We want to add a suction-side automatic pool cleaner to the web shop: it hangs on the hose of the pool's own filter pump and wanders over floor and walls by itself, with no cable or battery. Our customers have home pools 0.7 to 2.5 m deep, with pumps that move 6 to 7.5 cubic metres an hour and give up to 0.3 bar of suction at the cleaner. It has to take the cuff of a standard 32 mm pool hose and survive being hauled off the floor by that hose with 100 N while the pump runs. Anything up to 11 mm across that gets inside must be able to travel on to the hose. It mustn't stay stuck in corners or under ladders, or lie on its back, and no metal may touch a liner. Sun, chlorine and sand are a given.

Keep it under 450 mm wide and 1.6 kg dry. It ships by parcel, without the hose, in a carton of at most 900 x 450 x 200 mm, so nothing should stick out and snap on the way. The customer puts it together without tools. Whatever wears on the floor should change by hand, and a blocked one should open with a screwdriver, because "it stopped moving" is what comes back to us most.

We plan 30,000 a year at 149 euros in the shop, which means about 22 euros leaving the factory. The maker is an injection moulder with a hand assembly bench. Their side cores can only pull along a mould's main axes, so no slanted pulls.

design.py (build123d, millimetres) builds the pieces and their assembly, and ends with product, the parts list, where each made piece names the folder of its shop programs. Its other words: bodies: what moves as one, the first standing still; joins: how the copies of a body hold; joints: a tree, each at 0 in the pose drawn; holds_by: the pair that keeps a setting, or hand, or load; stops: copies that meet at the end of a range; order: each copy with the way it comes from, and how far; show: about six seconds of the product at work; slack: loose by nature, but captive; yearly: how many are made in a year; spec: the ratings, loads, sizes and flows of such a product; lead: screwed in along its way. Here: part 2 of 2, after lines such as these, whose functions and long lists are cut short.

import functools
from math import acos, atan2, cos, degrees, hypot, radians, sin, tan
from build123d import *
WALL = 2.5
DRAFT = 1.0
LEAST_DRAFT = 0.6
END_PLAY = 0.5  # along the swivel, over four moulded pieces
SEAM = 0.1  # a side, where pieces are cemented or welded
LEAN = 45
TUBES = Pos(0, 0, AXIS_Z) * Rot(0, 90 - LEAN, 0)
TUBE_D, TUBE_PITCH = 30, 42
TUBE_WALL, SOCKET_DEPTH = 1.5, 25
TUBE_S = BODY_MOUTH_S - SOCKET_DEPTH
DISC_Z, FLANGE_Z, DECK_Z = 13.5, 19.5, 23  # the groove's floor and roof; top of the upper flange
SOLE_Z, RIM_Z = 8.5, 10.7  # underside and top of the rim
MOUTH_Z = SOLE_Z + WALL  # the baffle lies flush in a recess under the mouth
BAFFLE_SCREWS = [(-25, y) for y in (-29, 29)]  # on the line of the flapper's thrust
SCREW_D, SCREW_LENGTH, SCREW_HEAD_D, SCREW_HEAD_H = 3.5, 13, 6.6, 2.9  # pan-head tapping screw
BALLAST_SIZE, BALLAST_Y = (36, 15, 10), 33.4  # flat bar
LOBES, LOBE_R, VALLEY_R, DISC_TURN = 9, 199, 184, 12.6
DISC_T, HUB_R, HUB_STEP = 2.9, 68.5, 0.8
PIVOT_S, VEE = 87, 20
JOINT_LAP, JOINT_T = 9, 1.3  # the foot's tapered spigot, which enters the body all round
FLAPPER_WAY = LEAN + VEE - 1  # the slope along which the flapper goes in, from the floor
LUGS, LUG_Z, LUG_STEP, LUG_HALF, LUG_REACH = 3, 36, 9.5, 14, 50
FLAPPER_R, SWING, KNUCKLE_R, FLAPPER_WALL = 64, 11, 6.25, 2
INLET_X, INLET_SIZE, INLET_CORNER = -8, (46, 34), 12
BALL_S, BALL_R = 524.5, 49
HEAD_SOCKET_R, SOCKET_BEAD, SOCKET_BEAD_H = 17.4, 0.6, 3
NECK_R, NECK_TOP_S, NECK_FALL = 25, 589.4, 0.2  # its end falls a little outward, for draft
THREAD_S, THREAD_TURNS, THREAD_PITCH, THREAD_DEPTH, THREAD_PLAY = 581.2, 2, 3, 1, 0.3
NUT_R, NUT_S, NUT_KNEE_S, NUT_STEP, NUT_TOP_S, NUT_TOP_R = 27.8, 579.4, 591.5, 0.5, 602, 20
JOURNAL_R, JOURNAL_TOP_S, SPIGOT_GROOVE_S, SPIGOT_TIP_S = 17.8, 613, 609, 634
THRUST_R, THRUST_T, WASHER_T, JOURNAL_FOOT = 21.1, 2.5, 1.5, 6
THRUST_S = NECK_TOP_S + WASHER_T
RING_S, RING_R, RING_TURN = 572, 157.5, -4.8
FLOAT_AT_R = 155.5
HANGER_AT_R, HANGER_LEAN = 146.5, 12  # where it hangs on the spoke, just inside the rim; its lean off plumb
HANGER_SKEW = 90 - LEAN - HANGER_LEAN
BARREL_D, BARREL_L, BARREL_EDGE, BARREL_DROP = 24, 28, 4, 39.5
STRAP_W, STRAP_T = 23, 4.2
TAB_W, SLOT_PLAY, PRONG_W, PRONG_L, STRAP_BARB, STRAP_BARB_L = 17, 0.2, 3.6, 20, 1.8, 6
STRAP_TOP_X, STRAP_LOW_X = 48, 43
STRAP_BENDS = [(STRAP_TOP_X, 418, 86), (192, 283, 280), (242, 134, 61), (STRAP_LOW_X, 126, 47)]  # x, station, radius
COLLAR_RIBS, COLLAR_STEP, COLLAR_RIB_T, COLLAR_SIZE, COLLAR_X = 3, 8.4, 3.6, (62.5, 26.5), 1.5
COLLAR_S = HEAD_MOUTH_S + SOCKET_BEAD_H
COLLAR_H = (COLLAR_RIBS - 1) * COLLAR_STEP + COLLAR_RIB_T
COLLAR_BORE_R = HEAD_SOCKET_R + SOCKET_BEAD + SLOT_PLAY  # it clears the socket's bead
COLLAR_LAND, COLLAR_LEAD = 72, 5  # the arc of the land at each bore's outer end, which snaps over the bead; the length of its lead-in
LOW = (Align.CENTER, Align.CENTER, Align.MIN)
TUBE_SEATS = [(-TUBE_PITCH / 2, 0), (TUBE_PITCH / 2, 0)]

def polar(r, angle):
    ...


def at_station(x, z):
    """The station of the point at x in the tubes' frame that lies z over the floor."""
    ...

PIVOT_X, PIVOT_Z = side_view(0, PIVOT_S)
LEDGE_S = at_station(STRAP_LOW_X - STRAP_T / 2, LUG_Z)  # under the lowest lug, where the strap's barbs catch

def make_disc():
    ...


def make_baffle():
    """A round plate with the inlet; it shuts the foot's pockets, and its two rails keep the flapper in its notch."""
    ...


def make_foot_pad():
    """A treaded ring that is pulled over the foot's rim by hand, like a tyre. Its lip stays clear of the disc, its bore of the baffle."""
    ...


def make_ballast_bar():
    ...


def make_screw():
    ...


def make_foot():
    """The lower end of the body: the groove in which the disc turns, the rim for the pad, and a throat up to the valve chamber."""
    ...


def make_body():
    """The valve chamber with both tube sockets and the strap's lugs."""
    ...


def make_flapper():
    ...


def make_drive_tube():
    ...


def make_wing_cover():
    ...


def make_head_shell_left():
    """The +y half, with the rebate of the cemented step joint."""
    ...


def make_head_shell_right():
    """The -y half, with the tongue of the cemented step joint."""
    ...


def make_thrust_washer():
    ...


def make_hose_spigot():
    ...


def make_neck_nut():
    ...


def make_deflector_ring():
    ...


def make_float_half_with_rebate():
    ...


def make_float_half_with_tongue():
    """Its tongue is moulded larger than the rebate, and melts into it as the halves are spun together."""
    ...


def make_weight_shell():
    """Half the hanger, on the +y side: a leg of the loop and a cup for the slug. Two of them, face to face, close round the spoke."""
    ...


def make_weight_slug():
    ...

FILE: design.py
# ---------------------------------------------------------------- bumper strap

def collar_openings():
    """The bores for the head's sockets, each with its land, and the slot for the strap."""
    with BuildPart() as openings:
        with BuildSketch():
            with Locations(TUBE_SEATS):
                Circle(COLLAR_BORE_R)
            Rectangle(TUBE_PITCH + 2 * polar(HEAD_SOCKET_R, COLLAR_LAND / 2)[0], 2 * COLLAR_SIZE[1], mode=Mode.INTERSECT)
            with Locations(TUBE_SEATS):
                Circle(HEAD_SOCKET_R)
            with Locations((STRAP_TOP_X, 0)):
                Rectangle(STRAP_T + 2 * SLOT_PLAY, TAB_W + 2 * SLOT_PLAY)
        extrude(amount=COLLAR_H)
        with Locations([(x, y, COLLAR_H - COLLAR_LEAD) for x, y in TUBE_SEATS]):
            Cone(HEAD_SOCKET_R, COLLAR_BORE_R, COLLAR_LEAD, align=LOW)
    return openings.part


def make_strap_collar():
    with BuildPart() as rib:
        with BuildSketch():
            Ellipse(*COLLAR_SIZE)
        extrude(amount=COLLAR_RIB_T)
        fillet(rib.edges().filter_by(Plane.XY), 1.5)
    with BuildPart() as collar:
        with Locations([(COLLAR_X, 0, k * COLLAR_STEP) for k in range(COLLAR_RIBS)]):
            add(rib.part)
        with Locations([(x, y, 1) for x, y in TUBE_SEATS]):
            Cylinder(HEAD_SOCKET_R + WALL, COLLAR_H - 2, align=LOW)
        with Locations((0, 0, 1)):
            Box(TUBE_PITCH / 2, 4, COLLAR_H - 2, align=LOW)
        with Locations((STRAP_TOP_X, 0, 1)):  # a sleeve round the slot backs the ledges on which the strap's barbs catch
            Box(STRAP_T + 2 * WALL, STRAP_W, COLLAR_H - 2, align=LOW)
        add(collar_openings(), mode=Mode.SUBTRACT)
    return collar.part


# The strap's two clips: x, stations of shoulder and barb, and the slope of the face that the shoulder meets.
STRAP_CLIPS = [(STRAP_TOP_X, COLLAR_S - SLOT_PLAY, COLLAR_S + COLLAR_H + SEAM, 0),
               (STRAP_LOW_X, at_station(STRAP_LOW_X, LUG_Z + (LUGS - 1) * LUG_STEP + WALL + 2 * SLOT_PLAY), LEDGE_S, LEAN)]


def clip_slit(x, barb):
    """The slit between a clip's prongs."""
    with BuildPart() as slit:
        with BuildSketch(Plane((x - STRAP_T, 0, barb), x_dir=(0, 0, 1), z_dir=(1, 0, 0))):
            SlotOverall(2 * PRONG_L, TAB_W - 2 * PRONG_W)
        extrude(amount=2 * STRAP_T, taper=-DRAFT)
    return slit.part


def make_bumper_strap():
    """A springy bow."""
    ends = [(x, barb + (STRAP_BARB_L + STRAP_T) * (1 if barb > shoulder else -1)) for x, shoulder, barb, lean in STRAP_CLIPS]
    with BuildSketch() as outline:
        with BuildLine():
            FilletPolyline(ends[0], *((x, s) for x, s, r in STRAP_BENDS), ends[1], radius=[r for x, s, r in STRAP_BENDS])
            offset(amount=STRAP_T / 2, side=Side.BOTH, kind=Kind.ARC)
        make_face()
    with BuildPart() as strap:
        with BuildSketch(Plane.XZ):
            add(outline.sketch)
        extrude(amount=STRAP_W / 2, both=True, taper=LEAST_DRAFT)
        for x, shoulder, barb, lean in STRAP_CLIPS:
            out, neck = 1 if barb > shoulder else -1, TAB_W / 2
            head, tip = neck + SLOT_PLAY + STRAP_BARB, barb + out * STRAP_BARB_L
            middle, span = (shoulder + barb) / 2, abs(barb - shoulder) - STRAP_T
            edge = [(STRAP_W, tip + out * 3 * STRAP_T), (STRAP_W, middle), (neck, middle), (neck, barb), (head, barb), (head, barb + out), (neck - 0.8, tip)]
            with BuildSketch(Plane.YZ.offset(x)):  # the barbs
                Polygon(*(edge[::-1] + [(-y, s) for y, s in edge])[::out], align=None)
            extrude(amount=STRAP_T, both=True, mode=Mode.SUBTRACT)
            with BuildSketch(Plane.YZ.offset(x)):  # the shoulders
                with Locations([(side * (neck + STRAP_W / 2), shoulder + out * span / 2) for side in (-1, 1)]):
                    Rectangle(STRAP_W, span)
            extrude(amount=STRAP_T, dir=(cos(radians(lean)), 0, sin(radians(lean))), both=True, mode=Mode.SUBTRACT)
            add(clip_slit(x, barb), mode=Mode.SUBTRACT)
    return strap.part


# ---------------------------------------------------------------- assembly

HEAD = TUBES * Pos(0, 0, BALL_S)
RING = TUBES * Pos(0, 0, RING_S) * Rot(0, 0, RING_TURN)
FLOAT = RING * Pos(-FLOAT_AT_R, 0, 0)
HANGER = RING * Pos(HANGER_AT_R, 0, 0) * Rot(-RING_TURN, 0, 0) * Rot(0, -HANGER_SKEW, 0)

if __name__ == "__main__":
    tube, screw, bar, washer, shell = make_drive_tube(), make_screw(), make_ballast_bar(), make_thrust_washer(), make_weight_shell()
    assembly = Compound(children=[
        Location() * make_foot(),  # Foot-1
        TUBES * make_body(),  # Body-1
        TUBES * Pos(0, 0, PIVOT_S) * Rot(0, -SWING / 2, 0) * make_flapper(),  # Flapper-1
        *[Pos(0, y, MOUTH_Z + SEAM) * bar for y in (-BALLAST_Y, BALLAST_Y)],  # Ballast bar
        Location() * make_baffle(),  # Baffle-1
        *[Pos(x, y, SOLE_Z) * Rot(180, 0, 0) * screw for x, y in BAFFLE_SCREWS],  # Screw
        Rot(0, 0, DISC_TURN) * make_disc(),  # Disc-1
        Location() * make_foot_pad(),  # Foot pad-1
        Location() * make_wing_cover(),  # Wing cover-1
        TUBES * Pos(*TUBE_SEATS[0], TUBE_S) * tube,  # Upper drive tube-1
        TUBES * Pos(*TUBE_SEATS[1], TUBE_S) * tube,  # Lower drive tube-1
        HEAD * make_head_shell_left(),  # Head shell left-1
        HEAD * make_head_shell_right(),  # Head shell right-1
        TUBES * Pos(0, 0, COLLAR_S) * make_strap_collar(),  # Strap collar-1
        TUBES * make_bumper_strap(),  # Bumper strap-1
        *[TUBES * Pos(0, 0, s) * washer for s in (NECK_TOP_S, THRUST_S + THRUST_T + END_PLAY)],  # Thrust washer
        TUBES * Pos(0, 0, THRUST_S) * make_hose_spigot(),  # Hose spigot-1
        TUBES * Pos(0, 0, NUT_S) * make_neck_nut(),  # Neck nut-1
        RING * make_deflector_ring(),  # Deflector ring-1
        FLOAT * Rot(90, 0, 0) * make_float_half_with_tongue(),  # Float half with tongue-1
        FLOAT * Rot(-90, 0, 0) * make_float_half_with_rebate(),  # Float half with rebate-1
        *[HANGER * Rot(0, 0, turn) * shell for turn in (0, 180)],  # Weight shell
        HANGER * Pos(0, 0, -BARREL_DROP) * Rot(90, 0, 0) * make_weight_slug(),  # Weight slug-1
    ])

WHITE, BLUE, LIME = "#f4f3f6 plastic", "#5277bd plastic", "#b9dc1e plastic"


def made(folder, material, finish):
    return {"folder": folder, "material": material, "finish": finish}


def point(place, x=0, y=0, z=0):
    return list((place * Pos(x, y, z)).position)


def way(place, x=0, y=0, z=0):
    return list(Vector(point(place, x, y, z)) - place.position)


def put(copies, direction, travel):
    return {"put": copies, "from": direction, "travel": travel}


UP, DOWN, LEFT, RIGHT = [0, 0, 1], [0, 0, -1], [0, 1, 0], [0, -1, 0]
HOSE_END, FOOT_END = way(TUBES, z=1), way(TUBES, z=-1)
UNDER_CHAMBER = [-cos(radians(FLAPPER_WAY)), 0, -sin(radians(FLAPPER_WAY))]
BALLAST_COPIES = ["Ballast bar-1", "Ballast bar-2"]
FLOAT_COPIES = ["Float half with tongue-1", "Float half with rebate-1"]
TUBE_COPIES = ["Upper drive tube-1", "Lower drive tube-1"]
HEAD_COPIES = ["Head shell left-1", "Head shell right-1"]
BEATS = 8

product = {
    "name": "Suction-side pool cleaner",
    "yearly": 30000,
    "pieces": {
        "Foot": made("foot", "ASA", WHITE),
        "Body": made("body", "ASA", WHITE),
        "Flapper": made("flapper", "TPU", WHITE),  # hard polyether grade, Shore 70 D
        "Baffle": made("baffle", "ASA", WHITE),
        "Screw": {"bought": f"TAPPING {SCREW_D}x{SCREW_LENGTH}", "material": "stainless steel 316", "finish": "stainless steel"},
        "Disc": made("disc", "TPU", BLUE),
        "Foot pad": made("foot_pad", "TPU", BLUE),
        "Ballast bar": made("ballast_bar", "stainless steel 316", "stainless steel"),
        "Wing cover": made("wing_cover", "ASA", WHITE),
        "Upper drive tube": made("drive_tube", "PVC", BLUE),
        "Lower drive tube": made("drive_tube", "PVC", "#dedbd6 plastic"),
        "Head shell left": made("head_shell_left", "ASA", BLUE),
        "Head shell right": made("head_shell_right", "ASA", BLUE),
        "Strap collar": made("strap_collar", "TPU", LIME),  # Shore 55 D
        "Bumper strap": made("bumper_strap", "HDPE", LIME),
        "Thrust washer": made("thrust_washer", "HDPE", WHITE),
        "Hose spigot": made("hose_spigot", "PP", BLUE),
        "Neck nut": made("neck_nut", "PP", BLUE),
        "Deflector ring": made("deflector_ring", "PP", BLUE),
        "Float half with tongue": made("float_half_with_tongue", "PP", LIME),
        "Float half with rebate": made("float_half_with_rebate", "PP", LIME),
        "Weight shell": made("weight_shell", "PP", LIME),
        "Weight slug": made("weight_slug", "stainless steel 316", "stainless steel"),
    },
    "bodies": {
        "frame": ["Foot-1", "Body-1"],
        "disc": ["Disc-1"],
        "flapper": ["Flapper-1"],
        "spigot": ["Hose spigot-1"],
        "ring": ["Deflector ring-1", *FLOAT_COPIES],
        "weight": ["Weight shell-1", "Weight shell-2", "Weight slug-1"],
    },
    "joins": [
        *[[tube, socket, "glue"] for tube in TUBE_COPIES for socket in ["Body-1", *HEAD_COPIES]],  # solvent cement, as are the next two
        ["Body-1", "Foot-1", "glue"],
        [*HEAD_COPIES, "glue"],
        [*FLOAT_COPIES, "weld"],  # spin weld
        ["Weight shell-1", "Weight shell-2", "weld"],  # ultrasonic
        *[[half, "Deflector ring-1", "snap"] for half in FLOAT_COPIES],  # the hoop itself is the spring
        *[["Strap collar-1", shell, "snap"] for shell in HEAD_COPIES],
        ["Wing cover-1", "Foot-1", "snap"],
        ["Foot pad-1", "Foot-1", "snap"],
        ["Bumper strap-1", "Body-1", "snap"],
        ["Bumper strap-1", "Strap collar-1", "snap"],
        *[[bar, "Foot-1", "press"] for bar in BALLAST_COPIES],
    ],
    # No axis has a motor: the pool pump's suction beats the flapper, and floor, walls, hose and gravity move the rest.
    "joints": [
        {"name": "flapper", "type": "hinge", "on": "frame", "moves": "flapper", "at": [PIVOT_X, 0, PIVOT_Z], "axis": LEFT, "range": [0, SWING], "holds_by": "load"},
        {"name": "disc", "type": "hinge", "on": "frame", "moves": "disc", "at": [0, 0, DISC_Z + DISC_T], "axis": UP},
        {"name": "swivel", "type": "hinge", "on": "frame", "moves": "spigot", "at": point(TUBES, z=THRUST_S), "axis": HOSE_END},
        {"name": "ring", "type": "hinge", "on": "frame", "moves": "ring", "at": point(RING), "axis": HOSE_END, "holds_by": "load"},
        {"name": "weight", "type": "hinge", "on": "ring", "moves": "weight", "at": point(HANGER), "axis": way(RING, x=1), "slack": True},  # its loop can also slide along the spoke
    ],
    "stops": [{"joint": "flapper", "at": end, "between": ["Flapper-1", "Body-1"]} for end in (0, SWING)],
    "order": [
        {"put": ["Foot-1"]},
        put(["Body-1"], HOSE_END, JOINT_LAP + 5),
        put(BALLAST_COPIES, DOWN, 15),
        put(["Flapper-1"], UNDER_CHAMBER, 120),
        put(["Baffle-1"], DOWN, 65),
        put(["Screw-1", "Screw-2"], DOWN, 15),
        put(["Disc-1"], DOWN, 20),  # worked over the rim into its groove by hand, like a buttonhole over a button
        put(["Foot pad-1"], DOWN, 15),
        put(["Wing cover-1"], UP, 65),
        put(TUBE_COPIES, HOSE_END, SOCKET_DEPTH + 5),
        put(["Bumper strap-1"], HOSE_END, 50),
        {"group": "head", "steps": [{"put": ["Head shell left-1"]}, put(["Head shell right-1"], RIGHT, 10), put(["Strap collar-1"], FOOT_END, 30)]},
        put(["@head"], HOSE_END, SOCKET_DEPTH + 10),
        {"group": "float", "steps": [{"put": [FLOAT_COPIES[1]]}, put([FLOAT_COPIES[0]], way(RING, y=-1), 10)]},
        {"group": "deflector", "steps": [
            {"put": ["Deflector ring-1"]},
            put(["@float"], way(RING, x=-1), 45),  # the hoop is sprung open over the float, and its pins then enter the sockets from the sides
            {"put": ["Weight shell-1"], "path": [way(RING, x=-15), way(HANGER, y=12)]},
            put(["Weight slug-1"], way(HANGER, y=-1), 25),
            put(["Weight shell-2"], way(HANGER, y=-1), 15)]},
        put(["@deflector"], HOSE_END, 30),
        put(["Thrust washer-1"], HOSE_END, 10),
        put(["Hose spigot-1"], HOSE_END, 15),
        put(["Thrust washer-2"], HOSE_END, 50),
        {"put": ["Neck nut-1"], "path": [way(TUBES, z=NECK_TOP_S - NUT_S), way(TUBES, z=50)], "lead": THREAD_PITCH, "at": point(TUBES, z=NUT_S)},
    ],
    "show": [
        {"move": {"flapper": SWING * (k % 2), "disc": 6 * k, "swivel": 22.5 * k, "ring": round(50 * sin(radians(180 * k / BEATS)), 1),
                  "weight": round(-20 * sin(radians(180 * k / BEATS)), 1)}, "seconds": 0.375, "steady": True}
        for k in range(1, 2 * BEATS + 1)
    ],
    "spec": {
        "grams": 1400,
        # The 0.3 bar is suction; the bore is the largest dirt that passes the flapper
        "flows": [{"of": "water", "bar": 0.3, "in": [INLET_X, 0, MOUTH_Z - 1], "out": point(TUBES, z=SPIGOT_TIP_S - 2), "open": {"flapper": end}, "bore": 11} for end in (0, SWING)],
        "loads": [{"on": "Hose spigot-1", "newtons": 100, "way": HOSE_END}],  # pulled off the floor by its hose while the pump runs
    },
}
